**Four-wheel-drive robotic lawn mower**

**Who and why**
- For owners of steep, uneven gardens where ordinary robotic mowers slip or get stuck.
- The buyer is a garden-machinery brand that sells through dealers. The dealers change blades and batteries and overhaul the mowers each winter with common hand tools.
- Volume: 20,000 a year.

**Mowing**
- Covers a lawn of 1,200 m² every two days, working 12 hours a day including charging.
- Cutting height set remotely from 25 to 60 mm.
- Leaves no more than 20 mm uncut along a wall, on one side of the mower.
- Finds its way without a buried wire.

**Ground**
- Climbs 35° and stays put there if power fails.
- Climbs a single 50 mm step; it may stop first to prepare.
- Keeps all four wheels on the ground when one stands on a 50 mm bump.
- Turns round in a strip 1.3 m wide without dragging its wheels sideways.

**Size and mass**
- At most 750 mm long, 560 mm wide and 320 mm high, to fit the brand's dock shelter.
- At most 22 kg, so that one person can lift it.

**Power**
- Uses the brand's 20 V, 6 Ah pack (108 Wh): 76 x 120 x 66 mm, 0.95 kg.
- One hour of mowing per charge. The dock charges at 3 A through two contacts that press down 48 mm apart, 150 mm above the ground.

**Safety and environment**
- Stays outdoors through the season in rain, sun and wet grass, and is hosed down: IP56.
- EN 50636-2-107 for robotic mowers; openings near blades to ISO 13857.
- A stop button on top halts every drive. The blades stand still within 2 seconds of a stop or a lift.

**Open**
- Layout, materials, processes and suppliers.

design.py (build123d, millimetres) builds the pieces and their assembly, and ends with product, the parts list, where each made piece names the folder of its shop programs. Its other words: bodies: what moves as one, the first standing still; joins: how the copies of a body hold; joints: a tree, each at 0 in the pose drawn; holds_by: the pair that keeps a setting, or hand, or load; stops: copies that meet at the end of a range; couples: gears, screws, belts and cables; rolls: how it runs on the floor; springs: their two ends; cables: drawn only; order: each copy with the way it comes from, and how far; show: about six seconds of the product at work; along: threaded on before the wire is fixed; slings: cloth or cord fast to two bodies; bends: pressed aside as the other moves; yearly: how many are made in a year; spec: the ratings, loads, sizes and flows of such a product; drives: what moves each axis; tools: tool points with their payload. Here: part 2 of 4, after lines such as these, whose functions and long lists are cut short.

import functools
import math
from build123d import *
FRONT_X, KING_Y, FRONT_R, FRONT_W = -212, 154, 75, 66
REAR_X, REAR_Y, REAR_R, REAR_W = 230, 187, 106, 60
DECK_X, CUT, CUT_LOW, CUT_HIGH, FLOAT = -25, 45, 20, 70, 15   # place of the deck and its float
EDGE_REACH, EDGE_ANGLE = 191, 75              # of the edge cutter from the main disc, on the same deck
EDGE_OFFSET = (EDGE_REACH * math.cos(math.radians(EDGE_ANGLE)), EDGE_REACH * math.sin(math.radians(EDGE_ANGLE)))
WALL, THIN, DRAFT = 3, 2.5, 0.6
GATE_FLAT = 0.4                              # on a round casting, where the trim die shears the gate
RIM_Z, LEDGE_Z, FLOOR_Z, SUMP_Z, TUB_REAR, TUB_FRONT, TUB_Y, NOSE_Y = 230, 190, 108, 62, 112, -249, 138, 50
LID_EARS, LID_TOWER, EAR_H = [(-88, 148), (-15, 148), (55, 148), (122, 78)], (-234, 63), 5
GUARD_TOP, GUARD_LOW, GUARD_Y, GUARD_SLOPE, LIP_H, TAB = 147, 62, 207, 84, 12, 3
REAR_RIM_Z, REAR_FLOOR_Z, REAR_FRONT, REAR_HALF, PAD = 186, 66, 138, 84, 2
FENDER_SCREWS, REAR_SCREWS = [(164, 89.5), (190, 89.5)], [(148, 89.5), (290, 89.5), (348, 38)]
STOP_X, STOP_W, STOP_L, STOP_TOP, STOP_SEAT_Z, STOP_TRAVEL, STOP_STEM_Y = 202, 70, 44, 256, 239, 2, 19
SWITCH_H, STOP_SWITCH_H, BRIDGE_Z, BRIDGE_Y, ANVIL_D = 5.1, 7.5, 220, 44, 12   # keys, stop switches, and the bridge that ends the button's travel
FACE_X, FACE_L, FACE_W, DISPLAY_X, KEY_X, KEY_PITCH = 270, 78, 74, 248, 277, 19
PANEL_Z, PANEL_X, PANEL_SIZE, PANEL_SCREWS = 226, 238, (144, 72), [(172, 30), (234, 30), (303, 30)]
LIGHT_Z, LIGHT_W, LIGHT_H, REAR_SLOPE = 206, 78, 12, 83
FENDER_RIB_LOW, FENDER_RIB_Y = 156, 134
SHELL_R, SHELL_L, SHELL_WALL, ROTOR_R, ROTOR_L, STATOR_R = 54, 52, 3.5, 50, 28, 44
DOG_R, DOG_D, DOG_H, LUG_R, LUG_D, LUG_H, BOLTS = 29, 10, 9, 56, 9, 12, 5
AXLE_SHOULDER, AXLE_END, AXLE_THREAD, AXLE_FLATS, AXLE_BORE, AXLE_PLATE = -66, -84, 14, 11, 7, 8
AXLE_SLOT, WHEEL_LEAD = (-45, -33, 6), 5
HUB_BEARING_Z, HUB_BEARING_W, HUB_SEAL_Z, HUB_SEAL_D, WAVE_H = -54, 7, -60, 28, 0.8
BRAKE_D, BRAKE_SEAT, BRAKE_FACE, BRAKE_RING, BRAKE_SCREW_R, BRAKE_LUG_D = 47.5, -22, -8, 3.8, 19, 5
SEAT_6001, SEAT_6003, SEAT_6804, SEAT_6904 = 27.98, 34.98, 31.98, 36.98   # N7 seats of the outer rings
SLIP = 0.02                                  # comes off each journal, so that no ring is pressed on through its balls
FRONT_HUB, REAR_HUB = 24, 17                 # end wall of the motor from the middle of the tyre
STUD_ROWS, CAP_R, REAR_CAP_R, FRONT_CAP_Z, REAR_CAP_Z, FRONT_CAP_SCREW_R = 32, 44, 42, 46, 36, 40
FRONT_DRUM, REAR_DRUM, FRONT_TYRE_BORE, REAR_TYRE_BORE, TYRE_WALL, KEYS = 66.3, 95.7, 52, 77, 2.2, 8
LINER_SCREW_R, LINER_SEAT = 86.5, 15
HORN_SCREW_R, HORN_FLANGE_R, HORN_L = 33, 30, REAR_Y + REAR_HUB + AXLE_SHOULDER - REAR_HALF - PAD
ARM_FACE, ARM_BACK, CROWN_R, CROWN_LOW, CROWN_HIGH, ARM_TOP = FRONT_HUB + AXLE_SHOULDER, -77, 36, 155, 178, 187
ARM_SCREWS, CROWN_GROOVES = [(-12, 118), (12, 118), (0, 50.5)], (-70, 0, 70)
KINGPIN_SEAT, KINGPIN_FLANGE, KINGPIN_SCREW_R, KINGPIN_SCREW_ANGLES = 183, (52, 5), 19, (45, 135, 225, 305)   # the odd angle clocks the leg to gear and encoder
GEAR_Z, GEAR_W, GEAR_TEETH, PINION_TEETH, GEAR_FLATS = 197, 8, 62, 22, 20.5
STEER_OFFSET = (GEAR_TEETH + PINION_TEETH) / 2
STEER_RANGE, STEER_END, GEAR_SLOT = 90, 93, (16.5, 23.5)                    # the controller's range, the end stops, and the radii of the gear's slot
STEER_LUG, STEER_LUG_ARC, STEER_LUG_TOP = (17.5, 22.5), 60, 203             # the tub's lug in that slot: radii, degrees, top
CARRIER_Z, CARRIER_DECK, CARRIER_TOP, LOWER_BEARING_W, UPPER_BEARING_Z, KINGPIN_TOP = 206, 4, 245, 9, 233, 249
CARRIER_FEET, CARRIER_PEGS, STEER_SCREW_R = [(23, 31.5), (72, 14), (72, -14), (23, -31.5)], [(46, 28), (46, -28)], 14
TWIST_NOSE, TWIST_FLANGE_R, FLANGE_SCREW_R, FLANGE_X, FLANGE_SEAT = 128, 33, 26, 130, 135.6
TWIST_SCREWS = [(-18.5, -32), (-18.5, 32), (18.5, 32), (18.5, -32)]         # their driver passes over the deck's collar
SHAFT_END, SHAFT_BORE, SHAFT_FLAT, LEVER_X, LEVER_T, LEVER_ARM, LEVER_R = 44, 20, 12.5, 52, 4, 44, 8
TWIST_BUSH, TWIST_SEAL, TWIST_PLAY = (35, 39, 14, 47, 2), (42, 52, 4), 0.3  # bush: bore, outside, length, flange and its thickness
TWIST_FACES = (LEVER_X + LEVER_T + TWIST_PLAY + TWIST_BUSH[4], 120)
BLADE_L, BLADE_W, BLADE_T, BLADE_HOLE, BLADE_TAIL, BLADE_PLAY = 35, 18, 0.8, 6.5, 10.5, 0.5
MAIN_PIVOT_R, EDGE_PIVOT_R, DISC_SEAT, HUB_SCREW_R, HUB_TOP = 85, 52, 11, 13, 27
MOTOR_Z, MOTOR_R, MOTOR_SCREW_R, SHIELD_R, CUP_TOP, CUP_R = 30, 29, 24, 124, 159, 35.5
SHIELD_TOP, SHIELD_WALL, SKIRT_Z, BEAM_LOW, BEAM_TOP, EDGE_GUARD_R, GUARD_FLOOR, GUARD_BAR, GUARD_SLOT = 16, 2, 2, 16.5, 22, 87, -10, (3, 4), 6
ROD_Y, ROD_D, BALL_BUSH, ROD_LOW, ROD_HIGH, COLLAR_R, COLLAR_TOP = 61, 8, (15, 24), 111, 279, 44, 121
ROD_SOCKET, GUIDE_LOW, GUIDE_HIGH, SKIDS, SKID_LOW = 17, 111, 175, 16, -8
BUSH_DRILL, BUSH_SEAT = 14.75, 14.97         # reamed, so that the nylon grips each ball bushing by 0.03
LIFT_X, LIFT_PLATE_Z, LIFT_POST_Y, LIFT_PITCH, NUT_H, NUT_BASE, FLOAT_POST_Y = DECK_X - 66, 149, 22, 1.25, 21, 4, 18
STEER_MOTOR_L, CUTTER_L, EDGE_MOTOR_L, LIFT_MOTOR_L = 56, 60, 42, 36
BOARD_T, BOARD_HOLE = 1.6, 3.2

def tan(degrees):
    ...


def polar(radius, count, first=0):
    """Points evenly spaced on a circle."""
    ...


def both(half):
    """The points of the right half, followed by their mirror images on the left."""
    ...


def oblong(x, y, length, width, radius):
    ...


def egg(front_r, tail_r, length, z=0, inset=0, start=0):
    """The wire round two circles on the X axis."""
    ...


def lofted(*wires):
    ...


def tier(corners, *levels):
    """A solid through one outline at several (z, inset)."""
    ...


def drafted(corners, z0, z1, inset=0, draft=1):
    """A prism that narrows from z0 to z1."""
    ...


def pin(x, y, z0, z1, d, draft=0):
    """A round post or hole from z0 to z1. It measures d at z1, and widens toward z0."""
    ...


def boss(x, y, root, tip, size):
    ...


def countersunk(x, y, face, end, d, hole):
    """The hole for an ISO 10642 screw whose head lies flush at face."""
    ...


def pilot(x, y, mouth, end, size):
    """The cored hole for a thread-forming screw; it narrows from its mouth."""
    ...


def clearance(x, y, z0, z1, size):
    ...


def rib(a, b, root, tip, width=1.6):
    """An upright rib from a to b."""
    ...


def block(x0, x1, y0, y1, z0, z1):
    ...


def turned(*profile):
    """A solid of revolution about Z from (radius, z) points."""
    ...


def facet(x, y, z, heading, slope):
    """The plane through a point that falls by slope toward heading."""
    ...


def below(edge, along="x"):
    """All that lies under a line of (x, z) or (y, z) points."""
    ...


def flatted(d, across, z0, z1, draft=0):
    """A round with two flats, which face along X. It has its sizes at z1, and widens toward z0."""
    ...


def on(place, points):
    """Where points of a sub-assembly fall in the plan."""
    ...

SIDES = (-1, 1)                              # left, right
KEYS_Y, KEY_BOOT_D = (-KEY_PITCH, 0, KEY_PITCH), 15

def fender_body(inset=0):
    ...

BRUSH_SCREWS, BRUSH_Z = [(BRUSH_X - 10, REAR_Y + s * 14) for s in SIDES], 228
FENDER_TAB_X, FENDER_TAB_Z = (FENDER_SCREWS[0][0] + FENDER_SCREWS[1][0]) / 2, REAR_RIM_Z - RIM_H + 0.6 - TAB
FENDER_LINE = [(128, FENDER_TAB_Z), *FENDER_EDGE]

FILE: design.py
def fender_ribs():
    """One on each side of each screw. They run from the roof under the tab, and their toes bear on the tub's wall"""
    toe = REAR_HALF + 0.2
    room = fender_body(THIN / 2).fuse(block(0, 400, REAR_HALF, FENDER_RIB_Y, FENDER_RIB_LOW, FENDER_TAB_Z + 1))
    slope = below([(toe + 8, FENDER_RIB_LOW), (FENDER_RIB_Y - 22, FENDER_TAB_Z - 6), (FENDER_RIB_Y, 230)], "y")
    return [(rib((x + s * 6.5, toe), (x + s * 6.5, FENDER_RIB_Y), 240, FENDER_RIB_LOW, 1.2) & room) - slope for x, _ in FENDER_SCREWS for s in SIDES]


def make_right_fender():
    with BuildPart() as fender:
        add([fender_body(), drafted(oblong(FENDER_TAB_X, REAR_HALF + 10, 44, 20, 1.5), FENDER_TAB_Z, FENDER_TAB_Z + TAB)])
        add([fender_body(THIN), below(FENDER_LINE, "y")], mode=Mode.SUBTRACT)
        add(fender_ribs())
        add([boss(x, y, 245, BRUSH_Z, 2.9) & fender_body(THIN / 2) for x, y in BRUSH_SCREWS])
        add([pilot(x, y, BRUSH_Z, BRUSH_Z + 8.5, 2.9) for x, y in BRUSH_SCREWS] + [clearance(x, y, FENDER_TAB_Z, REAR_RIM_Z, 4.2) for x, y in FENDER_SCREWS], mode=Mode.SUBTRACT)
    return fender.part


def make_left_fender():
    with BuildPart() as fender:
        add(mirror(make_right_fender(), Plane.XZ, mode=Mode.PRIVATE))
    return fender.part


STOP_TIP_H, STOP_OVERTRAVEL, STOP_STEMS = 3, 0.8, both([(0, STOP_STEM_Y)])   # the switch trips within 0.5, and a rubber tip takes the rest
STOP_STEM_Z = PANEL_Z + BOARD_T + STOP_SWITCH_H + STOP_TRAVEL - STOP_OVERTRAVEL + STOP_TIP_H


def make_stop_button():
    """Hollow cap with a flange under the cover, a spring post, and a stem over each of the two switches."""
    plan, board = oblong(0, 0, STOP_L, STOP_W, 12), PANEL_Z + BOARD_T
    with BuildPart() as button:
        add([tier(plan, (STOP_SEAT_Z, 0), (STOP_TOP - 4, 0.3), (STOP_TOP - 1.2, 1.5), (STOP_TOP, 4.5)), drafted(plan, STOP_SEAT_Z - 2, STOP_SEAT_Z, -1.6)])
        add(tier(plan, (STOP_SEAT_Z - 2, 2.2), (STOP_TOP - 4.5, 2.6), (STOP_TOP - THIN, 4.5)), mode=Mode.SUBTRACT)
        add([pin(0, 0, STOP_TOP - 1, board + STOP_TRAVEL, 6.5, DRAFT)] + [pin(x, y, STOP_TOP - 1, STOP_STEM_Z, 4.4, DRAFT) for x, y in STOP_STEMS])
        add([pin(0, 0, board + STOP_TRAVEL, STOP_TOP - THIN, 2.9, DRAFT)] + [pin(x, y, STOP_STEM_Z, STOP_STEM_Z + 5, 2, DRAFT) for x, y in STOP_STEMS], mode=Mode.SUBTRACT)
    return button.part


def make_stop_bridge():
    """A channel under the panel board, screwed to the cover. Its anvil stands through the board, seats the spring and takes the blow of a hand"""
    plan, low, anvil = oblong(0, 0, 20, 2 * BRIDGE_Y + 15, 6), BRIDGE_Z - 12, PANEL_Z + BOARD_T
    with BuildPart() as bridge:
        add([drafted(plan, low, BRIDGE_Z), pin(0, 0, BRIDGE_Z - 1, anvil, ANVIL_D, 1)])
        add([drafted(plan, low, BRIDGE_Z - WALL, THIN), pin(0, 0, low, anvil - WALL, ANVIL_D - 2 * WALL, 1)], mode=Mode.SUBTRACT)
        add([rib((-8.5, y), (8.5, y), BRIDGE_Z - 1, low + 1) for y in (-30, -6, 6, 30)])
        add([clearance(0, s * BRIDGE_Y, BRIDGE_Z - WALL, BRIDGE_Z, 4.2) for s in SIDES], mode=Mode.SUBTRACT)
    return bridge.part


def make_stop_boot():
    """A soft channel ring that keeps rain off the board: one wall is bonded round the cover's collar, the other into the button"""
    plan, low, high = oblong(0, 0, STOP_L, STOP_W, 12), STOP_SEAT_Z - 6, STOP_SEAT_Z + 3
    with BuildPart() as boot:
        add(tier(plan, (low, -3.75), (high, -3.9)))
        add([tier(plan, (low, 3.2), (high, 3.35)), tier(plan, (low + 1, -2.55), (high, -2.7)) - tier(plan, (low + 1, 1.9), (high, 2.05))], mode=Mode.SUBTRACT)
    return boot.part


def make_display_face():
    with BuildPart() as face:
        add(drafted(oblong(0, 0, FACE_L, FACE_W, 8), -1, 0.5, draft=3))
        add([pin(KEY_X - FACE_X, y, -1, 1, 11) for y in KEYS_Y], mode=Mode.SUBTRACT)
    return face.part


def make_keypad():
    """Three keys on one mat, which stands on the panel board round the switches. Each key hangs in a boot that seals in a tube of the cover."""
    board = PANEL_Z + BOARD_T
    plan = oblong(0, 0, 20, 2 * KEY_PITCH + 20, 4)
    with BuildPart() as pad:
        add(drafted(plan, board, board + 8, draft=2))
        add([part for y in KEYS_Y for part in (pin(0, y, board + 7, board + 11, KEY_BOOT_D, 1), pin(0, y, board + 10, 245.5, 9.8, 1))])
        add([drafted(plan, board, board + 6.8, 1.5, 2)], mode=Mode.SUBTRACT)
        add([hole for y in KEYS_Y for hole in (pin(0, y, board + 6, board + 10.4, KEY_BOOT_D - 2.4, 1), pin(0, y, board + 6, 243, 6.6, 1))], mode=Mode.SUBTRACT)
        add([pin(0, y, 244, board + SWITCH_H + 0.25, 3.2, 1) for y in KEYS_Y])
    return pad.part


def make_light_lens():
    with BuildPart() as lens:
        add(drafted(oblong(0, 0, LIGHT_H, LIGHT_W, 2), -1, 0.8, draft=3))
    return lens.part


def make_port_cap():
    with BuildPart() as cap:
        add([tier(oblong(0, 0, 38, 22, 6), (0, 0), (3, 0.3), (4, 1.5)), drafted(oblong(0, 0, 30, 14, 4), 0, -3, -0.3), tier(oblong(0, 0, 34, 12, 3), (3, 0), (5.6, 0.3), (6.4, 1.2))])
        add([drafted(oblong(0, 0, 30, 14, 4), -3, 1.5, 2), drafted(oblong(0, 0, 25, 7, 1.5), 0, 4)], mode=Mode.SUBTRACT)
    return cap.part


# ---- Wheels; Z points outward from the middle of the tyre
def studs(radius, height, length, width, rows):
    """Tapered studs in rows of alternating layout. Four slides form them, and part along a row: the root of a flank that would hook in its slide is drawn out along the pull"""
    def stud(angle):
        off_pull, deep, tip = (angle + 45) % 90 - 45, height + 0.5, length - 2.2
        more = 0 if off_pull == -45 else max(0, tip / 2 + deep * tan(abs(off_pull) + DRAFT) - length / 2)
        root = Wire.make_rect(length + more, width, Plane.YZ.offset(radius - deep)).moved(Pos(0, math.copysign(more / 2, off_pull)))
        return lofted(root, Wire.make_rect(tip, width - 2, Plane.YZ.offset(radius))).moved(Rot(0, 0, angle))
    return [stud(360 * k / STUD_ROWS).moved(Pos(0, 0, z)) for k in range(STUD_ROWS) for z in rows[k % 2]]


def drum(radius, half, shoulder):
    """The face of a rim that its tyre is moulded onto, from the inner edge outward."""
    return [(radius + 0.6, 1 - half), (radius, half - shoulder)]


def tyre_keys(radius, half, shoulder):
    """Low ribs on a rim, which its tyre is moulded round"""
    return [drafted(oblong(radius, 0, 2.4, 5, 0.8), 1 - half, half - shoulder - 2, draft=DRAFT).moved(Rot(0, 0, 360 * k / KEYS)) for k in range(KEYS)]


REAR_BED = [*drum(REAR_DRUM, REAR_W / 2, TYRE_WALL), (REAR_TYRE_BORE, REAR_W / 2 - TYRE_WALL), (REAR_TYRE_BORE - 0.2, REAR_W / 2)]
FRONT_BED = [*drum(FRONT_DRUM, FRONT_W / 2, 11), (FRONT_DRUM - 2.4, FRONT_W / 2 - 5), (FRONT_DRUM - 8, FRONT_W / 2 - TYRE_WALL), (FRONT_TYRE_BORE, FRONT_W / 2 - TYRE_WALL)]


def make_rear_tyre():
    half, tread = REAR_W / 2, REAR_R - 8
    with BuildPart() as tyre:
        add(turned(*REAR_BED, (tread - 1, half), (tread, half - 1), (tread, 1 - half)))
        add(studs(REAR_R, 8, 9.5, 9, ((-24, -10, 4, 18), (-18, -4, 10, 24))))
        add(tyre_keys(REAR_DRUM, half, TYRE_WALL), mode=Mode.SUBTRACT)
    return tyre.part


def make_front_tyre():
    half, tread = FRONT_W / 2, FRONT_R - 6
    with BuildPart() as tyre:
        with BuildSketch(Plane.XZ) as section:
            Polygon((tread, 1 - half), (tread, half), (FRONT_TYRE_BORE + 0.3, half), *reversed(FRONT_BED), align=None)
            fillet(section.vertices().group_by(Axis.Y)[-1].sort_by(Axis.X)[-1], 11)
        revolve()
        add(studs(FRONT_R, 6, 7.5, 7.5, ((-27, -15, -3, 9), (-21, -9, 3, 17))))
        add(tyre_keys(FRONT_DRUM, half, 11), mode=Mode.SUBTRACT)
    return tyre.part


def hub_sockets(face):
    """What a rim adds over the motor's five dogs and its pilot, and what it leaves free for them"""
    dogs = polar(DOG_R, BOLTS)
    return ([pin(x, y, face + 1, face + DOG_H + WALL, DOG_D + 5.4, 1.5) for x, y in dogs],
            [pin(x, y, face, face + DOG_H, DOG_D + 0.2, 1.5) for x, y in dogs] + [pin(x, y, face, face + 13, 4.5) for x, y in dogs] + [pin(0, 0, face, face + 13, 36.3)])


LINER_SCREWS = polar(LINER_SCREW_R, KEYS // 2, 360 / KEYS)


def make_rear_rim():
    half, face = REAR_W / 2, REAR_HUB
    under, (sockets, holes) = half - TYRE_WALL - WALL, hub_sockets(face)
    with BuildPart() as rim:
        add(turned((0, face), (66.5, face), (68.5, half - WALL), (REAR_TYRE_BORE - WALL, half - WALL), (REAR_TYRE_BORE - WALL + 0.2, under), (REAR_DRUM - THIN, under),
                   (REAR_DRUM - THIN + 0.6, 1 - half), *REAR_BED, (66, half), (64, face + WALL), (0, face + WALL)))
        add(sockets + tyre_keys(REAR_DRUM, half, TYRE_WALL))
        add([rib((REAR_TYRE_BORE, 0), (REAR_DRUM - 1.5, 0), under + 1, 4 - half).moved(Rot(0, 0, 360 * (k + 0.5) / KEYS)) for k in range(KEYS)])
        add([boss(x, y, under + 1, LINER_SEAT, 2.9) for x, y in LINER_SCREWS])
        add(holes + [pilot(x, y, LINER_SEAT, LINER_SEAT + 9, 2.9) for x, y in LINER_SCREWS], mode=Mode.SUBTRACT)
    return rim.part


FRONT_CAP_SEAT = FRONT_HUB + 12


def make_front_rim():
    half, face, screws = FRONT_W / 2, FRONT_HUB, polar(FRONT_CAP_SCREW_R, BOLTS, 36)
    sockets, holes = hub_sockets(face)
    with BuildPart() as rim:
        add(turned((0, face), (48, face), (50.8, half - 5), (57.7, half - 5), (61.9, half - 7), (FRONT_DRUM - 2.6, half - 11.6), (FRONT_DRUM - 2, 1 - half),
                   *FRONT_BED, (49, half - TYRE_WALL), (46.4, face + WALL), (0, face + WALL)))
        add(sockets + [boss(x, y, face + 1, FRONT_CAP_SEAT, 2.9) for x, y in screws] + tyre_keys(FRONT_DRUM, half, 11))
        add(holes + [pilot(x, y, FRONT_CAP_SEAT, face + 2, 2.9) for x, y in screws], mode=Mode.SUBTRACT)
    return rim.part


REAR_CAP_FOOT, REAR_CAP_SEAT = REAR_HUB + WALL + 0.2, REAR_HUB + DOG_H + WALL


def rear_cap_body(inset=0):
    """Each screw sits in a notch that opens toward the rim."""
    notch = lofted(*(egg(4.6, 3, REAR_CAP_R - DOG_R, z, -grow, DOG_R) for z, grow in ((REAR_CAP_SEAT + 2 - inset, inset), (REAR_CAP_Z + 1, inset + 0.4))))
    dome = turned((0, REAR_CAP_Z - inset), (REAR_CAP_R - 5 - inset / 2, REAR_CAP_Z - 0.8 - inset), (REAR_CAP_R - 2.5 - inset, REAR_CAP_Z - 3 - inset / 2), (REAR_CAP_R - 1.1 * inset, REAR_CAP_FOOT), (0, REAR_CAP_FOOT))
    return dome.cut(*(notch.moved(Rot(0, 0, 360 * k / BOLTS)) for k in range(BOLTS)))


def make_rear_hub_cap():
    with BuildPart() as cap:
        add(rear_cap_body())
        add([rear_cap_body(2)], mode=Mode.SUBTRACT)
        add([pin(x, y, REAR_CAP_SEAT, REAR_CAP_SEAT + 2, 4.5) for x, y in polar(DOG_R, BOLTS)], mode=Mode.SUBTRACT)
    return cap.part


def front_cap_body(inset=0):
    notches = [tier(oblong(FRONT_CAP_SCREW_R + 5, 0, 17, 7, 3.2), (FRONT_CAP_SEAT + 2 - inset, -inset), (FRONT_CAP_Z + 1, -inset - 0.5)).moved(Rot(0, 0, 36 + 72 * k)) for k in range(BOLTS)]
    return turned((0, FRONT_CAP_Z - inset), (CAP_R - 3.5 - inset / 2, FRONT_CAP_Z - 1 - inset), (CAP_R - 0.2 - inset, FRONT_CAP_Z - 3.5 - inset / 2), (CAP_R + 2 - inset, FRONT_W / 2), (0, FRONT_W / 2)).cut(*notches)


def make_front_hub_cap():
    with BuildPart() as cap:
        add(front_cap_body())
        add([front_cap_body(2)], mode=Mode.SUBTRACT)
        add([clearance(x, y, FRONT_CAP_SEAT, FRONT_CAP_SEAT + 2, 2.9) for x, y in polar(FRONT_CAP_SCREW_R, BOLTS, 36)], mode=Mode.SUBTRACT)
    return cap.part


ARM_OUT = Location(Plane((0, 0, 0), x_dir=(-1, 0, 0), z_dir=(0, 1, 0)))      # Z toward the outside of the wheel, Y up
ARM_LEG = [(24, 45, 20), (24, 136, 15), (CROWN_R + 2, CROWN_LOW - 7, 8), (CROWN_R + 2, CROWN_HIGH + 2.6, 6)]
ARM_LEG += [(-x, z, r) for x, z, r in reversed(ARM_LEG)]


def arm_body(inset=0):
    """The leg inside the wheel and the crown over it; the wheel's outside is +Y."""
    section = oblong(0, (CROWN_LOW + CROWN_HIGH) / 2, 2 * CROWN_R + 2, CROWN_HIGH - CROWN_LOW + 2.4, 6)
    nose = pin(0, 0, CROWN_LOW - 5, CROWN_HIGH + 5, 2 * (CROWN_R + 0.5 - inset)).fuse(block(-50, 50, ARM_BACK, 0, CROWN_LOW - 5, CROWN_HIGH + 5))
    crown = drafted(section, ARM_BACK, CROWN_R + 5, inset, 0.8).moved(ARM_OUT) & nose
    return drafted(ARM_LEG, ARM_BACK, ARM_FACE - inset, inset, 1.5).moved(ARM_OUT).fuse(crown).clean()


KINGPIN_SCREWS = [polar(KINGPIN_SCREW_R, 1, angle)[0] for angle in KINGPIN_SCREW_ANGLES]


def crown_grooves():
    """Upright grooves round the crown, each open toward the outside of the wheel."""
    middle, height = (CROWN_LOW + CROWN_HIGH) / 2, CROWN_HIGH - CROWN_LOW + 10
    for angle in CROWN_GROOVES:
        (y, x), = polar(CROWN_R - 0.7, 1, angle)
        width = 2 + abs(x) / 10
        yield drafted(oblong(x + math.copysign(width / 2 - 1, x), middle, width, height, 0.5), y, CROWN_R + 2, draft=-2).moved(ARM_OUT)


def make_wheel_arm(as_cast=False):
    floor, plate, root = ARM_FACE - SHELL_WALL, ARM_FACE - AXLE_PLATE, CROWN_HIGH - 2
    with BuildPart() as arm:
        add(arm_body())
        add([arm_body(SHELL_WALL), *crown_grooves()], mode=Mode.SUBTRACT)
        add(pin(0, 0, root, ARM_TOP, 2 * CROWN_R - 7, 2) - pin(0, 0, ARM_TOP, root, 2 * CROWN_R - 13.5, 3))
        # seat of the kingpin, seat of the axle nut and bosses of the cover
        add([pin(0, 0, root, KINGPIN_SEAT, 23, 2)] + [lofted(egg(5, 5, 22, root, -0.25, 8), egg(5, 5, 22, KINGPIN_SEAT, 0, 8)).moved(Rot(0, 0, angle)) & pin(0, 0, root, ARM_TOP, 2 * CROWN_R - 10) for angle in KINGPIN_SCREW_ANGLES])
        add([pin(0, FRONT_R, floor + 1, plate, 26, 3).moved(ARM_OUT)] + [pin(x, z, floor + 1, ARM_BACK, 7, 1.5).moved(ARM_OUT) for x, z in ARM_SCREWS])
        add([flatted(AXLE_THREAD + 0.2, AXLE_FLATS + 0.1, plate, ARM_FACE, 1).moved(ARM_OUT * Pos(0, FRONT_R))] + [pin(x, z, ARM_BACK, ARM_BACK + 11.5, 2.6, 1).moved(ARM_OUT) for x, z in ARM_SCREWS], mode=Mode.SUBTRACT)
        add([pin(0, 0, KINGPIN_SEAT, root - 4, 14, 2)] if as_cast else
            [turned((0, root - 4), (8, root - 4), (8, KINGPIN_SEAT - 0.5), (8.5, KINGPIN_SEAT), (0, KINGPIN_SEAT)), *(pin(x, y, root - 4, KINGPIN_SEAT, 5) for x, y in KINGPIN_SCREWS)], mode=Mode.SUBTRACT)
    return arm.part


def make_arm_cover():
    """Closes the cable channel"""
    with BuildPart() as cover:
        add(drafted(ARM_LEG, 0, -2, draft=3))
        add([clearance(x, z, 0, -2, 3.5) for x, z in ARM_SCREWS], mode=Mode.SUBTRACT)
    return cover.part


def make_wheel_liner():
    """Closes the inner side of a rear wheel; its screws sit in wells that reach to the rim's bosses"""
    edge = 1 - REAR_W / 2
    back = [(REAR_DRUM, edge), (REAR_DRUM - 0.1, edge - 2), (REAR_DRUM - 9, edge - 2), (66, edge - 16), (27, edge - 16)]
    with BuildPart() as liner:
        add(turned(*back, (27, edge - 14), (65.2, edge - 14), (REAR_DRUM - 9.8, edge)))
        add([pin(x, y, edge - 16, LINER_SEAT, 9.4, 1) & turned(*back, (27, LINER_SEAT), (REAR_DRUM, LINER_SEAT)) for x, y in LINER_SCREWS])
        add([hole for x, y in LINER_SCREWS for hole in (pin(x, y, edge - 16, LINER_SEAT - 2, 6.2, 1), clearance(x, y, LINER_SEAT - 2, LINER_SEAT, 2.9))], mode=Mode.SUBTRACT)
    return liner.part


# ---- Hub motor
ROTOR_Z, DOG_THREAD, BRAKE_LUGS, BRAKE_SCREWS = -14, 8.2, polar(BRAKE_SCREW_R, BOLTS), polar(BRAKE_SCREW_R, 3, 30)


def tapped(x, y, top, thread, d, core):
    """A blind tapped hole, drilled 1.2 deeper than its thread."""
    return turned((0, top), (d / 2, top), (d / 2, top - thread), (core / 2, top - thread), (core / 2, top - thread - 1.2), (0, top - thread - 1.2 - core / 2 * tan(31))).moved(Pos(x, y))


def hub_shell_casting():
    with BuildPart() as shell:
        with BuildSketch(Plane.XZ):
            Polygon((0, DOG_H), (0, DOG_H - 3), (10.9, DOG_H - 3), (11, 4.5), (13.3, 4.5), (13.7, -SHELL_WALL), (ROTOR_R - 2.8, -SHELL_WALL), (ROTOR_R - 1.8, -SHELL_WALL - 1),
                    (ROTOR_R - 1.5, ROTOR_Z), (ROTOR_R - 0.5, -SHELL_L), (SHELL_R, -SHELL_L), (SHELL_R - 0.9, -1.2), (SHELL_R - 2, 0), (17.9, 0), (17.5, DOG_H), align=None)
        revolve()
        add([pin(x, y, -1, DOG_H, DOG_D - 0.1, 1.5) for x, y in polar(DOG_R, BOLTS)] + [pin(x, y, -SHELL_L, LUG_H - SHELL_L, LUG_D - 0.6, 1.5) for x, y in polar(LUG_R, BOLTS)])
        add([pin(x, y, -1, 0.3 - SHELL_WALL - BRAKE_RING, BRAKE_LUG_D - 0.35, 1.5) for x, y in BRAKE_LUGS])   # they drive the brake's toothed ring
        add([pin(x, y, DOG_H, 1, 2.5, 2) for x, y in polar(DOG_R, BOLTS)], mode=Mode.SUBTRACT)
    return shell.part


def make_hub_shell():
    with BuildPart() as shell:
        add(hub_shell_casting())
        add([turned((0, ROTOR_Z), (ROTOR_R, ROTOR_Z), (ROTOR_R, 0.8 - SHELL_L), (ROTOR_R + 0.8, -SHELL_L), (0, -SHELL_L)),          # seat of the magnet ring
             turned((0, 4.5), (SEAT_6001 / 2, 4.5), (SEAT_6001 / 2, 0.5 - SHELL_WALL), (14.5, -SHELL_WALL), (0, -SHELL_WALL))], mode=Mode.SUBTRACT)         # bearing 6001
        add([tapped(x, y, DOG_H, DOG_THREAD, 4, 3.3) for x, y in polar(DOG_R, BOLTS)] + [pin(x, y, -SHELL_L, LUG_H - SHELL_L, 4) for x, y in polar(LUG_R, BOLTS)], mode=Mode.SUBTRACT)
    return shell.part


SPIGOT_R, SPIGOT_Z, RING_GROOVE = ROTOR_R - 0.04, 6.5 - SHELL_L, (1.5 - SHELL_L, 4.2 - SHELL_L, 48.4)


def hub_cover_casting():
    back, inner, lip = -SHELL_L - SHELL_WALL, HUB_BEARING_Z + HUB_BEARING_W, HUB_SEAL_Z - 2
    with BuildPart() as cover:
        with BuildSketch(Plane.XZ):
            Polygon((45.5, SPIGOT_Z), (45, -SHELL_L), (20, -SHELL_L), (19.7, inner), (15.7, inner), (15.3, HUB_BEARING_Z), (13.6, HUB_BEARING_Z), (13.3, HUB_SEAL_Z), (11.6, HUB_SEAL_Z), (11.5, lip), (16, lip),
                    (18, HUB_SEAL_Z), (18.3, back - 1), (19.3, back), (SHELL_R - 0.2, back), (SHELL_R, -SHELL_L), (SPIGOT_R + 0.6, -SHELL_L), (SPIGOT_R + 0.4, SPIGOT_Z), align=None)
        revolve()
        add([pin(x, y, -SHELL_L, back, LUG_D - 0.3, 2.5) for x, y in polar(LUG_R, BOLTS)])
        add([pin(x, y, -SHELL_L, back, 4.4, 2) for x, y in polar(LUG_R, BOLTS)], mode=Mode.SUBTRACT)
        split(bisect_by=facet(GATE_FLAT - SHELL_R, 0, -SHELL_L, 180, 90 + DRAFT), keep=Keep.BOTTOM)
    return cover.part


def make_hub_cover():
    low, high, root = RING_GROOVE
    inner, seat, seal = HUB_BEARING_Z + HUB_BEARING_W, SEAT_6804 / 2, HUB_SEAL_D / 2
    with BuildPart() as cover:
        add(hub_cover_casting())
        add([turned((SPIGOT_R - 0.6, SPIGOT_Z), (SPIGOT_R, SPIGOT_Z - 0.6), (SPIGOT_R, high), (root, high), (root, low), (SPIGOT_R, low), (SPIGOT_R, -SHELL_L), (52, -SHELL_L), (52, SPIGOT_Z)),
             turned((0, inner), (seat + 0.5, inner), (seat, inner - 0.5), (seat, HUB_BEARING_Z), (seal + 0.5, HUB_BEARING_Z), (seal, HUB_BEARING_Z - 1), (seal, HUB_SEAL_Z), (0, HUB_SEAL_Z))], mode=Mode.SUBTRACT)   # bearing 6804, seal 20x28
    return cover.part


AXLE_STEPS = [(4, 12 - SLIP), (-SHELL_WALL - WAVE_H, 16), (-12, 20.04), (-30, 22), (HUB_BEARING_Z + HUB_BEARING_W, 20 - SLIP), (AXLE_SHOULDER, AXLE_THREAD), (AXLE_END, 0)]   # (z where it starts, diameter)
AXLE_RELIEF, SEAL_LEAD = (AXLE_SHOULDER - 3, AXLE_FLATS), (1, 2.5)          # the ramp over which a seal's lip slides: its height and length


def seal_lead(d, z, way):
    """What the ramp takes off a land that begins at z and runs on along way."""
    return turned((d / 2 - SEAL_LEAD[0], z), (d / 2, z + way * SEAL_LEAD[1]), (d / 2 + 1, z + way * SEAL_LEAD[1]), (d / 2 + 1, z))


def make_hub_axle():
    """Hollow from its inner end to the slot by which the lead reaches the stator."""
    low, high, width = AXLE_SLOT
    with BuildPart() as axle:
        add([pin(0, 0, z0, z1, d) for (z0, d), (z1, _) in zip(AXLE_STEPS, AXLE_STEPS[1:])])
        chamfer([e for e in axle.edges().filter_by(GeomType.CIRCLE) if round(e.center().Z) in (4, AXLE_END)], 0.8)
        add([pin(0, 0, AXLE_SHOULDER, AXLE_RELIEF[0], 20) - pin(0, 0, AXLE_SHOULDER, AXLE_RELIEF[0], AXLE_RELIEF[1]), seal_lead(AXLE_STEPS[4][1], AXLE_SHOULDER, 1)], mode=Mode.SUBTRACT)
        add([block(s * AXLE_FLATS / 2 + (s - 1) * 2, s * AXLE_FLATS / 2 + (s + 1) * 2, -10, 10, AXLE_END, AXLE_RELIEF[0]) for s in SIDES], mode=Mode.SUBTRACT)
        add(turned((0, AXLE_END), (AXLE_BORE / 2, AXLE_END), (AXLE_BORE / 2, high - 2), (0, high - 2 + AXLE_BORE / 2 * tan(31))), mode=Mode.SUBTRACT)
        with BuildSketch(Plane.XZ):
            with Locations((0, (low + high) / 2)):
                SlotOverall(high - low, width, rotation=90)
        extrude(amount=-12, mode=Mode.SUBTRACT)
    return axle.part


def make_hub_stator():
    """Wound stator of 24 teeth on its spider, with the Hall board."""
    with BuildPart() as stator:
        add(turned((10, -29.5), (10.5, -30), (14, -30), (14, -26), (24, -26), (24, -41), (26, -41), (26, -47), (41, -47), (41, -41), (STATOR_R, -41), (STATOR_R, -15), (41, -15), (41, -8), (26, -8),
                   (26, -15), (24, -15), (24, -22), (14, -22), (14, -13), (10, -13)))
        with PolarLocations(STATOR_R, 24):
            Box(4, 2.4, 100, mode=Mode.SUBTRACT)
        add([pin(x, y, BRAKE_SEAT - 4, BRAKE_SEAT, 3.4) for x, y in [*BRAKE_SCREWS, (0, BRAKE_SCREW_R)]], mode=Mode.SUBTRACT)   # the brake's screws and wires
    return stator.part


def make_brake_body():
    """Coil, springs and toothed armature; without current the armature drops into the ring."""
    with BuildPart() as body:
        add(turned((14.3, BRAKE_SEAT), (BRAKE_D / 2, BRAKE_SEAT), (BRAKE_D / 2, BRAKE_FACE), (10.5, BRAKE_FACE), (10.5, -12.5), (14.3, -12.5)))
        add([pin(x, y, BRAKE_SEAT, BRAKE_SEAT + 5.5, 3) for x, y in BRAKE_SCREWS], mode=Mode.SUBTRACT)
    return body.part


def make_brake_ring():
    """Its face teeth aren't drawn"""
    with BuildPart() as toothed:
        add(ring(29.5, BRAKE_D, BRAKE_RING, -SHELL_WALL - BRAKE_RING))
        add([pin(x, y, -SHELL_WALL, -SHELL_WALL - BRAKE_RING, BRAKE_LUG_D) for x, y in BRAKE_LUGS], mode=Mode.SUBTRACT)
    return toothed.part


def ring(bore, outside, height, z=0, edge=0):
    with BuildPart() as part:
        with BuildSketch(Plane.XY.offset(z)):
            Circle(outside / 2)
            Circle(bore / 2, mode=Mode.SUBTRACT)
        extrude(amount=height)
        if edge:
            chamfer(part.edges().filter_by(GeomType.CIRCLE), edge)
    return part.part


def make_hub_rotor():
    return ring(2 * STATOR_R + 1, 2 * ROTOR_R - 0.06, ROTOR_L, ROTOR_Z - ROTOR_L, 0.5)


def horn_casting():
    plate = HORN_L - AXLE_PLATE
    with BuildPart() as horn:
        with BuildSketch(Plane.XZ):
            Polygon((0, HORN_L), (0, plate), (14.5, plate), (15.5, plate - 1), (19, -3), (21.4, -3), (21.9, 0), (HORN_FLANGE_R, 0), (HORN_FLANGE_R - 0.2, 4), (24.5, 4), (23, 5.5), (19, HORN_L - 3), (16, HORN_L), align=None)
        revolve()
        add([pin(x, y, 0, 9, 11, 2) for x, y in polar(HORN_SCREW_R, 4, 45)])
        add(flatted(AXLE_THREAD + 0.2, AXLE_FLATS + 0.1, plate, HORN_L, 1), mode=Mode.SUBTRACT)
        split(bisect_by=facet(HORN_FLANGE_R - GATE_FLAT, 0, 0, 0, 90 - DRAFT), keep=Keep.BOTTOM)
    return horn.part


def make_axle_horn():
    with BuildPart() as horn:
        add(horn_casting())
        add([pin(x, y, 0, 9, 5) for x, y in polar(HORN_SCREW_R, 4, 45)], mode=Mode.SUBTRACT)
    return horn.part


# ---- Steering
KINGPIN_STEPS = [(KINGPIN_TOP, 17 - SLIP), (UPPER_BEARING_Z - 0.2, 20 - SLIP), (CARRIER_Z, 23), (GEAR_Z, 25), (KINGPIN_SEAT + KINGPIN_FLANGE[1], KINGPIN_FLANGE[0]), (KINGPIN_SEAT, 15.96), (KINGPIN_SEAT - 8, 0)]
KINGPIN_BORE, MAGNET_Z, MAGNET_H, MAGNET_FLAT, ENCODER_KEY = 10, UPPER_BEARING_Z + 10, 3, 7.5, 4
CLIP_GROOVE = (MAGNET_Z + MAGNET_H + 0.2, 1.1, 16.2)                        # DIN 471, 17 mm

def kingpin_forging():
    """Upset along its axis; the dies part at the middle of the flange."""
    foot, low, high, rim = KINGPIN_STEPS[-1][0] - 1, KINGPIN_SEAT - 1, KINGPIN_STEPS[4][0] + 1, KINGPIN_FLANGE[0] / 2 + 1.2
    with BuildPart() as forging:
        with BuildSketch(Plane.XZ) as section:
            Polygon((0, foot), (9.5, foot), (11.5, low), (rim, low), (rim + 0.4, (low + high) / 2), (rim, high), (14.4, high), (10.6, KINGPIN_TOP + 1), (0, KINGPIN_TOP + 1), align=None)
            fillet([v for v in section.vertices() if 0 < v.X < rim + 0.2], 2)
        revolve()
    return forging.part


def make_kingpin():
    z, width, root = CLIP_GROOVE
    with BuildPart() as kingpin:
        add([pin(0, 0, z0, z1, d) for (z0, d), (z1, _) in zip(KINGPIN_STEPS, KINGPIN_STEPS[1:])])
        chamfer([e for e in kingpin.edges().filter_by(GeomType.CIRCLE) if round(e.center().Z) in (KINGPIN_TOP, KINGPIN_STEPS[-1][0])], 0.8)
        chamfer([e for e in kingpin.edges().filter_by(GeomType.CIRCLE) for top, d in KINGPIN_STEPS[1:4] if abs(e.center().Z - top) < 0.1 and e.radius > d / 2 - 0.1], 0.4)
        add([pin(0, 0, 170, 250, KINGPIN_BORE), pin(0, 0, z, z + width, 20) - pin(0, 0, z, z + width, root), block(MAGNET_FLAT, 10, -10, 10, MAGNET_Z, KINGPIN_TOP)]
            + [block(s * GEAR_FLATS / 2 + (s - 1) * 2, s * GEAR_FLATS / 2 + (s + 1) * 2, -10, 10, GEAR_Z, CARRIER_Z) for s in SIDES]
            + [countersunk(x, y, KINGPIN_STEPS[4][0], KINGPIN_SEAT, 5, 5.5) for x, y in KINGPIN_SCREWS], mode=Mode.SUBTRACT)
    return kingpin.part


def spur(teeth, backlash=0.1):
    """Involute spur outline of module 1 and 20 degrees, with rounded roots and a tooth on +X."""
    pitch, base, edges = teeth / 2, teeth / 2 * math.cos(math.radians(20)), []
    involute = lambda r: math.tan(a := math.acos(min(base / r, 1))) - a
    half = lambda r: (math.pi / 2 - backlash) / teeth + involute(pitch) - involute(r)
    at = lambda r, a: Vector(r * math.cos(a), r * math.sin(a))
    radii = (pitch - 1.1, pitch - 0.1, pitch + 1)
    for k in range(teeth):
        a, step = 2 * math.pi * k / teeth, 2 * math.pi / teeth
        up, down = [at(r, a - half(r)) for r in radii], [at(r, a + half(r)) for r in reversed(radii)]
        edges += [Edge.make_three_point_arc(*up), Edge.make_line(up[-1], down[0]), Edge.make_three_point_arc(*down),
                  Edge.make_three_point_arc(down[-1], at(pitch - 1.3, a + step / 2), at(radii[0], a + step - half(radii[0])))]
    return Face(Wire(edges))


def make_steering_gear():
    """The ends of its slot meet the lug of the tub, so that no hand can wind up the wheel's lead"""
    (inner, outer), web = GEAR_SLOT, 180 - STEER_END - STEER_LUG_ARC / 2
    with BuildPart() as gear:
        extrude(spur(GEAR_TEETH, 0.15), GEAR_W, dir=(0, 0, 1))
        add([flatted(KINGPIN_STEPS[2][1] + 0.08, GEAR_FLATS + 0.08, 0, GEAR_W)] + [pin(*polar(21, 1, -90 + s * 22.5)[0], 0, GEAR_W, 12) for s in SIDES], mode=Mode.SUBTRACT)
        with BuildSketch(Plane.XY.rotated((0, 0, -90))) as slot:
            Circle(outer)
            Circle(inner, mode=Mode.SUBTRACT)
            Polygon((0, 0), *((outer, s * outer * tan(web)) for s in SIDES), align=None, mode=Mode.SUBTRACT)
            fillet(slot.vertices(), 1)
        extrude(amount=GEAR_W, mode=Mode.SUBTRACT)
    return gear.part


def d_shaft(d, flat, z0, z1):
    """A round with one flat, which faces +X."""
    return (pin(0, 0, z0, z1, d) & block(-d, flat, -d, d, min(z0, z1), max(z0, z1))).solid()


def make_steering_pinion():
    with BuildPart() as pinion:
        extrude(spur(PINION_TEETH), GEAR_W, dir=(0, 0, 1))
        add(d_shaft(8.04, 3.02, 0, 9), mode=Mode.SUBTRACT)
    return pinion.part


def steering_carrier_casting():
    """A tower for the bearings on a deck with four feet; two ribs carry the tower's moment past the motor to the far feet."""
    deck, shoulder = CARRIER_Z + CARRIER_DECK, CARRIER_Z + LOWER_BEARING_W
    plan = both([(78, 25, 8), (46, 33, 20), (19, 38, 7), (-23.5, 13.5, 23)])
    web = drafted(oblong(32, 0, 64, 4.6, 1.5), deck - 1, deck + 18, draft=1.5).split(facet(0, 0, deck + 18, 0, 13), Keep.BOTTOM)
    with BuildPart() as carrier:
        add([drafted(plan, CARRIER_Z, deck, draft=2), turned((0, deck), (22.3, deck), (20.8, CARRIER_TOP), (0, CARRIER_TOP))] + [web.moved(Location((4, s * 19.3, 0), (0, 0, s * 3))) for s in SIDES])
        add([turned((0, CARRIER_Z), (18.2, CARRIER_Z), (17.7, shoulder), (16.6, shoulder), (15.4, UPPER_BEARING_Z), (16.6, UPPER_BEARING_Z), (17.2, CARRIER_TOP), (0, CARRIER_TOP)),
             pin(STEER_OFFSET, 0, CARRIER_Z, deck, 16.1, 1.5), drafted(oblong(-19, 0, 8, ENCODER_KEY + 0.1, 0.5), CARRIER_TOP - 1.5, CARRIER_TOP + 1, draft=-2)]
            + [pin(x, y, CARRIER_Z, deck, 4.6, 1.5) for x, y in CARRIER_FEET] + [pin(x, y, CARRIER_Z, deck, 3.8, 1.5) for x, y in CARRIER_PEGS]
            + [countersunk(STEER_OFFSET + x, y, CARRIER_Z, deck, 3, 3.4) for x, y in polar(STEER_SCREW_R, 3)], mode=Mode.SUBTRACT)
    return carrier.part


def make_steering_carrier():
    with BuildPart() as carrier:
        add(steering_carrier_casting())
        add([turned((0, face), (d / 2 + 0.5, face), (d / 2, face + way * 0.5), (d / 2, seat), (0, seat))   # bearings 6904 and 6003
             for d, face, seat, way in ((SEAT_6904, CARRIER_Z, CARRIER_Z + LOWER_BEARING_W, 1), (SEAT_6003, CARRIER_TOP, UPPER_BEARING_Z, -1))], mode=Mode.SUBTRACT)
    return carrier.part


def can(d, length, collar, screws, screw_d, depth, shaft_d):
    """A motor's case from its face at Z = 0 upward, with a centring collar and tapped holes."""
    with BuildPart() as case:
        Cylinder(d / 2, length, align=(Align.CENTER, Align.CENTER, Align.MIN))
        chamfer(case.edges().sort_by(Axis.Z)[-1], 2)
        add(pin(0, 0, 0, -2, collar))
        add([pin(x, y, 0, depth, screw_d) for x, y in screws] + [pin(0, 0, -2, length - 6, shaft_d + 0.1)], mode=Mode.SUBTRACT)
    return case.part


def make_cutting_motor():
    """A rebate round its face holds the O-ring that seals the floor of the cup."""
    with BuildPart() as motor:
        add(can(2 * MOTOR_R, CUTTER_L, 22, MOTOR_SCREWS, 4, 9, CUTTER_SHAFT[0]))
        add(ring(2 * MOTOR_R - 4, 2 * MOTOR_R, 1.5), mode=Mode.SUBTRACT)
    return motor.part


def motor_shaft(d, flat, inside, out):
    with BuildPart() as shaft:
        add([pin(0, 0, -2.5, inside, d), d_shaft(d, flat, -2.5, -out)])
    return shaft.part


def make_circlip():
    with BuildPart() as clip:
        add(ring(CLIP_GROOVE[2], 21.5, 1))
        add(block(0, 12, -1.5, 1.5, 0, 1), mode=Mode.SUBTRACT)
    return clip.part


def make_encoder_magnet():
    """Keyed by a flat, between the upper bearing and the circlip."""
    with BuildPart() as magnet:
        add(pin(0, 0, 0, MAGNET_H, 23))
        add(d_shaft(17.04, MAGNET_FLAT + 0.03, 0, MAGNET_H), mode=Mode.SUBTRACT)
    return magnet.part


def make_encoder():
    """The sensor ring, keyed and bonded into the carrier above the upper bearing."""
    low = CARRIER_TOP - 1.5
    with BuildPart() as sensor:
        add([turned((12.5, low), (17.45, low), (17.45, CARRIER_TOP), (20, CARRIER_TOP), (20, KINGPIN_TOP - 1), (12.5, KINGPIN_TOP - 1)), block(-19.8, -16, -ENCODER_KEY / 2, ENCODER_KEY / 2, low, CARRIER_TOP)])
    return sensor.part


# ---- Twist joint
def twist_carrier_casting():
    (front, rear), face, bore, seal = TWIST_FACES, TUB_REAR + PAD, TWIST_BUSH[1] / 2, TWIST_SEAL[1] / 2
    with BuildPart() as carrier:
        with BuildSketch(Plane.XZ):
            Polygon((seal - 0.3, TWIST_NOSE), (seal - 0.7, rear + 0.4), (bore - 0.3, rear + 0.4), (bore - 1.3, (front + rear) / 2), (bore - 0.4, front + 1.5), (bore + 0.7, front), (22.8, front), (23.6, face - 7), (25.7, face - 6), (25.9, face),
                    (TWIST_FLANGE_R, face), (TWIST_FLANGE_R - 0.2, face + 5), (seal + 4.3, face + 5), (seal + 3.3, face + 6), (seal + 3, TWIST_NOSE), align=None)
        revolve()
        add([pin(x, y, face, face + 9, 11, 2) for x, y in TWIST_SCREWS])
        split(bisect_by=facet(TWIST_FLANGE_R - GATE_FLAT, 0, face, 0, 90 - DRAFT), keep=Keep.BOTTOM)
    return carrier.part


def make_twist_carrier():
    """Bored through for two flanged bushes, with the seat of the seal."""
    (front, rear), face, bore, seal = TWIST_FACES, TUB_REAR + PAD, TWIST_BUSH[1] / 2, TWIST_SEAL[1] / 2
    with BuildPart() as carrier:
        add(twist_carrier_casting())
        add([turned((0, TWIST_NOSE), (seal + 0.5, TWIST_NOSE), (seal, TWIST_NOSE - 0.5), (seal, rear), (bore + 0.5, rear), (bore, rear - 0.5), (bore, front), (0, front))]
            + [pin(x, y, face, face + 9, 5) for x, y in TWIST_SCREWS], mode=Mode.SUBTRACT)
    return carrier.part


SHAFT_STEPS = [(REAR_FRONT + 2, 26), (FLANGE_SEAT, 66), (FLANGE_X, TWIST_SEAL[0]), (TWIST_FACES[1] + TWIST_BUSH[4], TWIST_BUSH[0] - 0.08), (LEVER_X + LEVER_T, 30), (SHAFT_END, 0)]
SHAFT_RELIEF = (LEVER_X + 1, LEVER_X + LEVER_T, 27.6)


def twist_shaft_forging():
    """Upset along its axis; the dies part at the middle of the flange."""
    back, tail = FLANGE_SEAT + 1.4, SHAFT_STEPS[0][0] + 1
    with BuildPart() as forging:
        with BuildSketch(Plane.XZ) as section:
            Polygon((0, SHAFT_END - 1), (17.9, SHAFT_END - 1), (22.6, FLANGE_X - 1), (34.2, FLANGE_X - 1), (34.6, FLANGE_X + 3), (34.2, back), (18, back), (14, tail), (0, tail), align=None)
            fillet([v for v in section.vertices() if v.X > 0 and v.X < 34.5], 2)
        revolve()
    return forging.part


def make_twist_shaft():
    """The lock nut clamps the lever on the journal's shoulder, so that it can't load the bushes."""
    low, high, root = SHAFT_RELIEF
    with BuildPart() as shaft:
        add([pin(0, 0, z0, z1, d) for (z0, d), (z1, _) in zip(SHAFT_STEPS, SHAFT_STEPS[1:])])
        chamfer([e for e in shaft.edges().filter_by(GeomType.CIRCLE) if round(e.center().Z) in (SHAFT_STEPS[0][0], SHAFT_END)], 0.8)
        chamfer([e for e in shaft.edges().filter_by(GeomType.CIRCLE) if round(e.center().Z) == high and e.radius > 16], 0.5)
        add([pin(0, 0, 40, 145, SHAFT_BORE), pin(0, 0, low, high, 34) - pin(0, 0, low, high, root), block(SHAFT_FLAT, 20, -15, 15, SHAFT_END, high), seal_lead(TWIST_SEAL[0], SHAFT_STEPS[3][0], 1)]
            + [pin(x, y, FLANGE_X, REAR_FRONT, 5) for x, y in polar(FLANGE_SCREW_R, 4, 45)], mode=Mode.SUBTRACT)
    return shaft.part


def make_stop_lever():
    with BuildPart() as lever:
        with BuildSketch() as plan:
            Circle(23)
            SlotCenterToCenter(2 * LEVER_ARM, 2 * LEVER_R, rotation=90)
            fillet([v for v in plan.vertices() if abs(v.Y) < 30 and abs(v.Y) > 10], 4)
        extrude(amount=LEVER_T)
        add(d_shaft(30.2, SHAFT_FLAT + 0.1, 0, LEVER_T), mode=Mode.SUBTRACT)
    return lever.part


def make_lock_nut():
    return hex_nut(30, 41, 7)


# ---- Deck and lift
MOTOR_SCREWS, MAIN_SEAT, EDGE_SEAT, AT_EDGE = polar(MOTOR_SCREW_R, 4, 45), MOTOR_Z - WALL, MOTOR_Z, Pos(*EDGE_OFFSET)   # the seats are the tops of the cutter arm
EDGE_GUARD_ANGLES = (40, 140, 200, 325)
EDGE_GUARD_SCREWS = [polar(EDGE_GUARD_R + 5.5, 1, angle)[0] for angle in EDGE_GUARD_ANGLES]


def make_motor_cup(as_moulded=False):
    """Each guide holds two ball bushings, so that a hump under any edge of the deck lifts it without cocking."""
    flange, reach, (bush_d, bush_l) = CUP_TOP - WALL, LIFT_X - DECK_X, BALL_BUSH
    plan = [(44, -28, 22), (44, 28, 22), (0, ROD_Y + 18, 11), (-34, 36, 20), (reach - 11, FLOAT_POST_Y + 11, 9), (reach - 11, -11, 9), (-40, -26, 20), (0, -ROD_Y - 18, 11)]
    with BuildPart() as cup:
        add([turned((0, MAIN_SEAT), (CUP_R - 1.9, MAIN_SEAT), (CUP_R, flange), (CUP_R + 0.4, CUP_TOP), (CUP_R + 0.2, GUIDE_HIGH), (0, GUIDE_HIGH)), drafted(plan, CUP_TOP, flange)]
            + [pin(0, s * ROD_Y, flange + 1, end, bush_d + 4.6, DRAFT) for s in SIDES for end in (GUIDE_LOW, GUIDE_HIGH)])
        add([rib((x, s * (CUP_R - 1.5)), (x, s * (ROD_Y - 6)), flange + 1, GUIDE_HIGH - 1, 2) for x in (-5, 5) for s in SIDES] + [rib((1 - CUP_R, y), (reach + 8, y), flange + 1, CUP_TOP + 6, 2) for y in (-7, 9)])
        add([turned((0, MOTOR_Z), (CUP_R - 4.6, MOTOR_Z), (CUP_R - 2.4, GUIDE_HIGH), (0, GUIDE_HIGH)), pin(0, 0, MAIN_SEAT, MOTOR_Z, 38), pin(reach, 0, flange, CUP_TOP, 10), pin(reach, FLOAT_POST_Y, flange, CUP_TOP, 9)]
            + [pin(x, y, MAIN_SEAT, MOTOR_Z, 4.5) for x, y in MOTOR_SCREWS] + [pin(0, s * ROD_Y, GUIDE_HIGH, GUIDE_LOW, bush_d - 3, DRAFT) for s in SIDES], mode=Mode.SUBTRACT)
        for end, way in ((GUIDE_LOW, 1), (GUIDE_HIGH, -1)):
            cored = pin(0, 0, end, end + way * bush_l, BUSH_DRILL - 0.6, DRAFT)
            bored = turned((0, end), (BUSH_SEAT / 2 + 0.5, end), (BUSH_SEAT / 2, end + way * 0.5), (BUSH_SEAT / 2, end + way * bush_l), (BUSH_DRILL / 2, end + way * bush_l),
                           (0, end + way * (bush_l + BUSH_DRILL / 2 * tan(31))))
            add([(cored if as_moulded else bored).moved(Pos(0, s * ROD_Y)) for s in SIDES], mode=Mode.SUBTRACT)
    return cup.part


def make_cutter_arm():
    """Carries the edge motor on the deck, so that both discs cut at one height. It passes between the shield and the tub's floor."""
    seats = ((Pos(0, 0), MAIN_SEAT), (AT_EDGE, EDGE_SEAT))
    with BuildPart() as arm:
        add(lofted(egg(32, 20, EDGE_REACH, BEAM_LOW), egg(32, 20, EDGE_REACH, BEAM_TOP, 0.2)).moved(Rot(0, 0, EDGE_ANGLE)))
        add([turned((0, BEAM_LOW), (39, BEAM_LOW), (38, BEAM_TOP), (34, top), (0, top)).moved(place) for place, top in seats])
        add([hole.moved(place) for place, top in seats for hole in (turned((0, BEAM_LOW), (35.2, BEAM_LOW), (31.2, top - WALL), (19.1, top - WALL), (19, top), (0, top)),
                                                                   *(pin(x, y, top - WALL, top, 4.4, 2) for x, y in MOTOR_SCREWS))], mode=Mode.SUBTRACT)
    return arm.part


def shield_dishes(inset=0):
    """Over each disc: a cone up to the cutter arm, a flat roof and a skirt."""
    return [turned((0, top - WALL - inset), (31 - inset / 2, top - WALL - inset), (35 - inset, SHIELD_TOP - inset), (r - 8 - inset / 2, SHIELD_TOP - inset), (r - 0.3 - inset, 6 - inset / 3), (r - inset, SKIRT_Z), (0, SKIRT_Z)).moved(place)
            for place, r, top in ((Pos(0, 0), SHIELD_R, MAIN_SEAT), (AT_EDGE, EDGE_GUARD_R, EDGE_SEAT))]


def make_deck_shield():
    """Roofs both discs. Its skids reach below the blades on a 45 degree ramp: a hump in the lawn meets them first and floats the deck."""
    foot, screws = SHIELD_R - 0.5 - (SKIRT_Z - SKID_LOW), on(AT_EDGE, EDGE_GUARD_SCREWS)
    skid = rib((foot, 0), (SHIELD_R + 1, 0), SHIELD_TOP, SKID_LOW, 2.4) & turned((0, SHIELD_TOP - 1), (SHIELD_R - 8.5, SHIELD_TOP - 1), (SHIELD_R - 1, 5.5), (SHIELD_R - 0.5, SKIRT_Z), (foot + 1, SKID_LOW), (0, SKID_LOW))
    webs = [rib((EDGE_GUARD_R - 8, 0), (EDGE_GUARD_R + 3.5, 0), SKIRT_Z, SHIELD_TOP - 1, 2).moved(AT_EDGE * Rot(0, 0, angle)) for angle in EDGE_GUARD_ANGLES]
    with BuildPart() as shield:
        add(shield_dishes() + webs + [boss(x, y, SKIRT_Z, SHIELD_TOP - 0.5, 3.5) for x, y in screws])
        add(shield_dishes(SHIELD_WALL), mode=Mode.SUBTRACT)
        add([skid.moved(Rot(0, 0, angle)) for angle in (360 * k / SKIDS for k in range(SKIDS)) if abs(angle - EDGE_ANGLE) > 25])
        add([pin(x, y, SHIELD_TOP - SHIELD_WALL, MOTOR_Z, d) for place in (Pos(0, 0), AT_EDGE) for points, d in (([(0, 0)], 38), (MOTOR_SCREWS, 4.5)) for x, y in on(place, points)]
            + [pilot(x, y, SKIRT_Z, SKIRT_Z + 11, 3.5) for x, y in screws]
            + [pin(x - DECK_X, y, SHIELD_TOP - SHIELD_WALL, SHIELD_TOP, 9) for x, y in LID_EARS[1:3]], mode=Mode.SUBTRACT)   # a driver reaches two lid screws through these
    return shield.part


def main_sweep():
    """The room of the main disc's blades, as the edge guard sees it."""
    return pin(-EDGE_OFFSET[0], -EDGE_OFFSET[1], SKIRT_Z + 1, GUARD_FLOOR, 2 * (MAIN_PIVOT_R + BLADE_L - BLADE_TAIL + 4), 3)


def edge_guard_body():
    low = GUARD_FLOOR - GUARD_BAR[1]
    return turned((0, low), (EDGE_GUARD_R - 6.5, low), (EDGE_GUARD_R - 0.2, GUARD_FLOOR + 1.5), (EDGE_GUARD_R, SKIRT_Z), (0, SKIRT_Z))


def make_edge_guard():
    """Closes the edge cutter from below. Grass combs in between the bars; the slots are 6 wide and their mouths 11.5 from the heads of the blade screws, where ISO 13857 asks for 10."""
    (bar, depth), r = GUARD_BAR, EDGE_GUARD_R
    low, pitch = GUARD_FLOOR - depth, bar + GUARD_SLOT
    field = pin(0, 0, SKIRT_Z, low, 2 * (r - 3.4), 1) - pin(0, 0, low, SKIRT_Z, 52, 1)
    slots = [drafted(oblong(s * (r / 2 + bar), (k + 0.5) * pitch, r, GUARD_SLOT, 1), low, SKIRT_Z, draft=-1) & field for k in range(-9, 9) for s in SIDES]
    lug = lofted(egg(4.5, 4.5, 5, SKIRT_Z - TAB, 0.1, r + 0.5), egg(4.5, 4.5, 5, SKIRT_Z, 0, r + 0.5))
    with BuildPart() as guard:
        add([edge_guard_body()] + [lug.moved(Rot(0, 0, angle)) for angle in EDGE_GUARD_ANGLES])
        add([turned((0, GUARD_FLOOR), (r - 6.2, GUARD_FLOOR), (r - THIN - 0.2, GUARD_FLOOR + 3), (r - THIN, SKIRT_Z), (0, SKIRT_Z)), main_sweep(), *slots]
            + [clearance(x, y, SKIRT_Z - TAB, SKIRT_Z, 3.5) for x, y in EDGE_GUARD_SCREWS], mode=Mode.SUBTRACT)
    return guard.part


def disc(pivot_r, blades):
    """A dished disc with a boss and a brass insert for each blade."""
    under, rim = BLADE_T + BLADE_PLAY, pivot_r + 11
    with BuildPart() as plate:
        with BuildSketch(Plane.XZ):
            Polygon((7.6, DISC_SEAT), (7.1, DISC_SEAT - 0.5), (7.1, DISC_SEAT - WALL), (20, DISC_SEAT - WALL), (35, under), (rim, under), (rim - 0.3, under + WALL), (36, under + WALL), (21, DISC_SEAT), align=None)
        revolve()
        add([pin(x, y, under + 1, under + 9, 10, 1.5) for x, y in polar(pivot_r, blades)])
        add([pin(x, y, under, under + 7, 5) for x, y in polar(pivot_r, blades)] + [pin(x, y, 0, DISC_SEAT, 4.5) for x, y in polar(HUB_SCREW_R, 3, 60)], mode=Mode.SUBTRACT)
    return plate.part


def make_main_disc():
    return disc(MAIN_PIVOT_R, 4)


def make_edge_disc():
    return disc(EDGE_PIVOT_R, 3)


HUB_STEPS, HUB_BORE, HUB_FOOT = [(HUB_TOP, 18), (DISC_SEAT + 6, 35), (DISC_SEAT, 14), (DISC_SEAT - WALL, 0)], 8.02, DISC_SEAT - WALL
CUTTER_SHAFT, KEY_W, KEY_L, KEY_ROOT, KEYWAY = (10, 8), 2, 8, 2.8, 5       # key and keyway to DIN 6885


def make_hub_key():
    with BuildPart() as key:
        with BuildSketch(Plane.YZ.offset(KEY_ROOT)):
            with Locations((0, HUB_TOP - 0.5 - KEY_L / 2)):
                SlotOverall(KEY_L, KEY_W, rotation=90)
        extrude(amount=KEY_W)
    return key.part


def cutter_shaft(motor_length):
    """A screw in its end draws the hub against the shoulder; it ends short of the hub's foot."""
    with BuildPart() as shaft:
        add([pin(0, 0, HUB_TOP, MOTOR_Z + motor_length - 8, CUTTER_SHAFT[0]), pin(0, 0, HUB_FOOT + 0.5, HUB_TOP, CUTTER_SHAFT[1])])
        add([make_hub_key(), pin(0, 0, HUB_FOOT, HUB_FOOT + 9.5, 4)], mode=Mode.SUBTRACT)
    return shaft.part


def make_disc_hub():
    with BuildPart() as hub:
        add([pin(0, 0, z0, z1, d) for (z0, d), (z1, _) in zip(HUB_STEPS, HUB_STEPS[1:])])
        chamfer([e for e in hub.edges().filter_by(GeomType.CIRCLE) if round(e.center().Z) in (HUB_TOP, HUB_STEPS[-1][0])], 0.5)
        add([pin(0, 0, 0, HUB_TOP, HUB_BORE), block(0, KEYWAY, -KEY_W / 2, KEY_W / 2, 0, HUB_TOP)]
            + [pin(x, y, DISC_SEAT, DISC_SEAT + 6, 4) for x, y in polar(HUB_SCREW_R, 3, 60)], mode=Mode.SUBTRACT)
    return hub.part


BLADE_PLAN = [(BLADE_L - BLADE_TAIL, -BLADE_W / 2), (BLADE_L - BLADE_TAIL, BLADE_W / 2), (9 - BLADE_TAIL, BLADE_W / 2), (-BLADE_TAIL, 5), (-BLADE_TAIL, -5), (9 - BLADE_TAIL, -BLADE_W / 2)]
BLADE_BEVEL, BLADE_LAND = 20, 0.1


def make_blade():
    run = (BLADE_T - BLADE_LAND) / tan(BLADE_BEVEL)
    with BuildPart() as blade:
        with BuildSketch():
            Polygon(*BLADE_PLAN, align=None)
            Circle(BLADE_HOLE / 2, mode=Mode.SUBTRACT)
        extrude(amount=BLADE_T)
        with BuildSketch(Plane.YZ):
            Polygon((BLADE_W / 2, BLADE_LAND), (BLADE_W / 2, BLADE_T), (BLADE_W / 2 - run, BLADE_T), align=None)
            mirror(about=Plane.YZ)
        extrude(amount=BLADE_L, both=True, mode=Mode.SUBTRACT)
    return blade.part


def make_blade_screw():
    with BuildPart() as screw:
        add(turned((0, -6), (2, -6), (2, 0), (3, 0), (3, BLADE_T + BLADE_PLAY), (5, BLADE_T + BLADE_PLAY), (5, 2.6), (3.5, 3.8), (0, 3.8)))
        with BuildSketch(Plane.XY.offset(3.8)):
            RegularPolygon(1.25, 6, major_radius=False)
        extrude(amount=-2, mode=Mode.SUBTRACT)
    return screw.part


def make_guide_rod():
    with BuildPart() as rod:
        Cylinder(ROD_D / 2, ROD_HIGH - ROD_LOW, align=(Align.CENTER, Align.CENTER, Align.MIN))
        chamfer(rod.edges().filter_by(GeomType.CIRCLE), 0.8)
    return rod.part


CARRIAGE_Z, FLOAT_POST_H = CUT + CUP_TOP - WALL - NUT_H, NUT_H + WALL + FLOAT
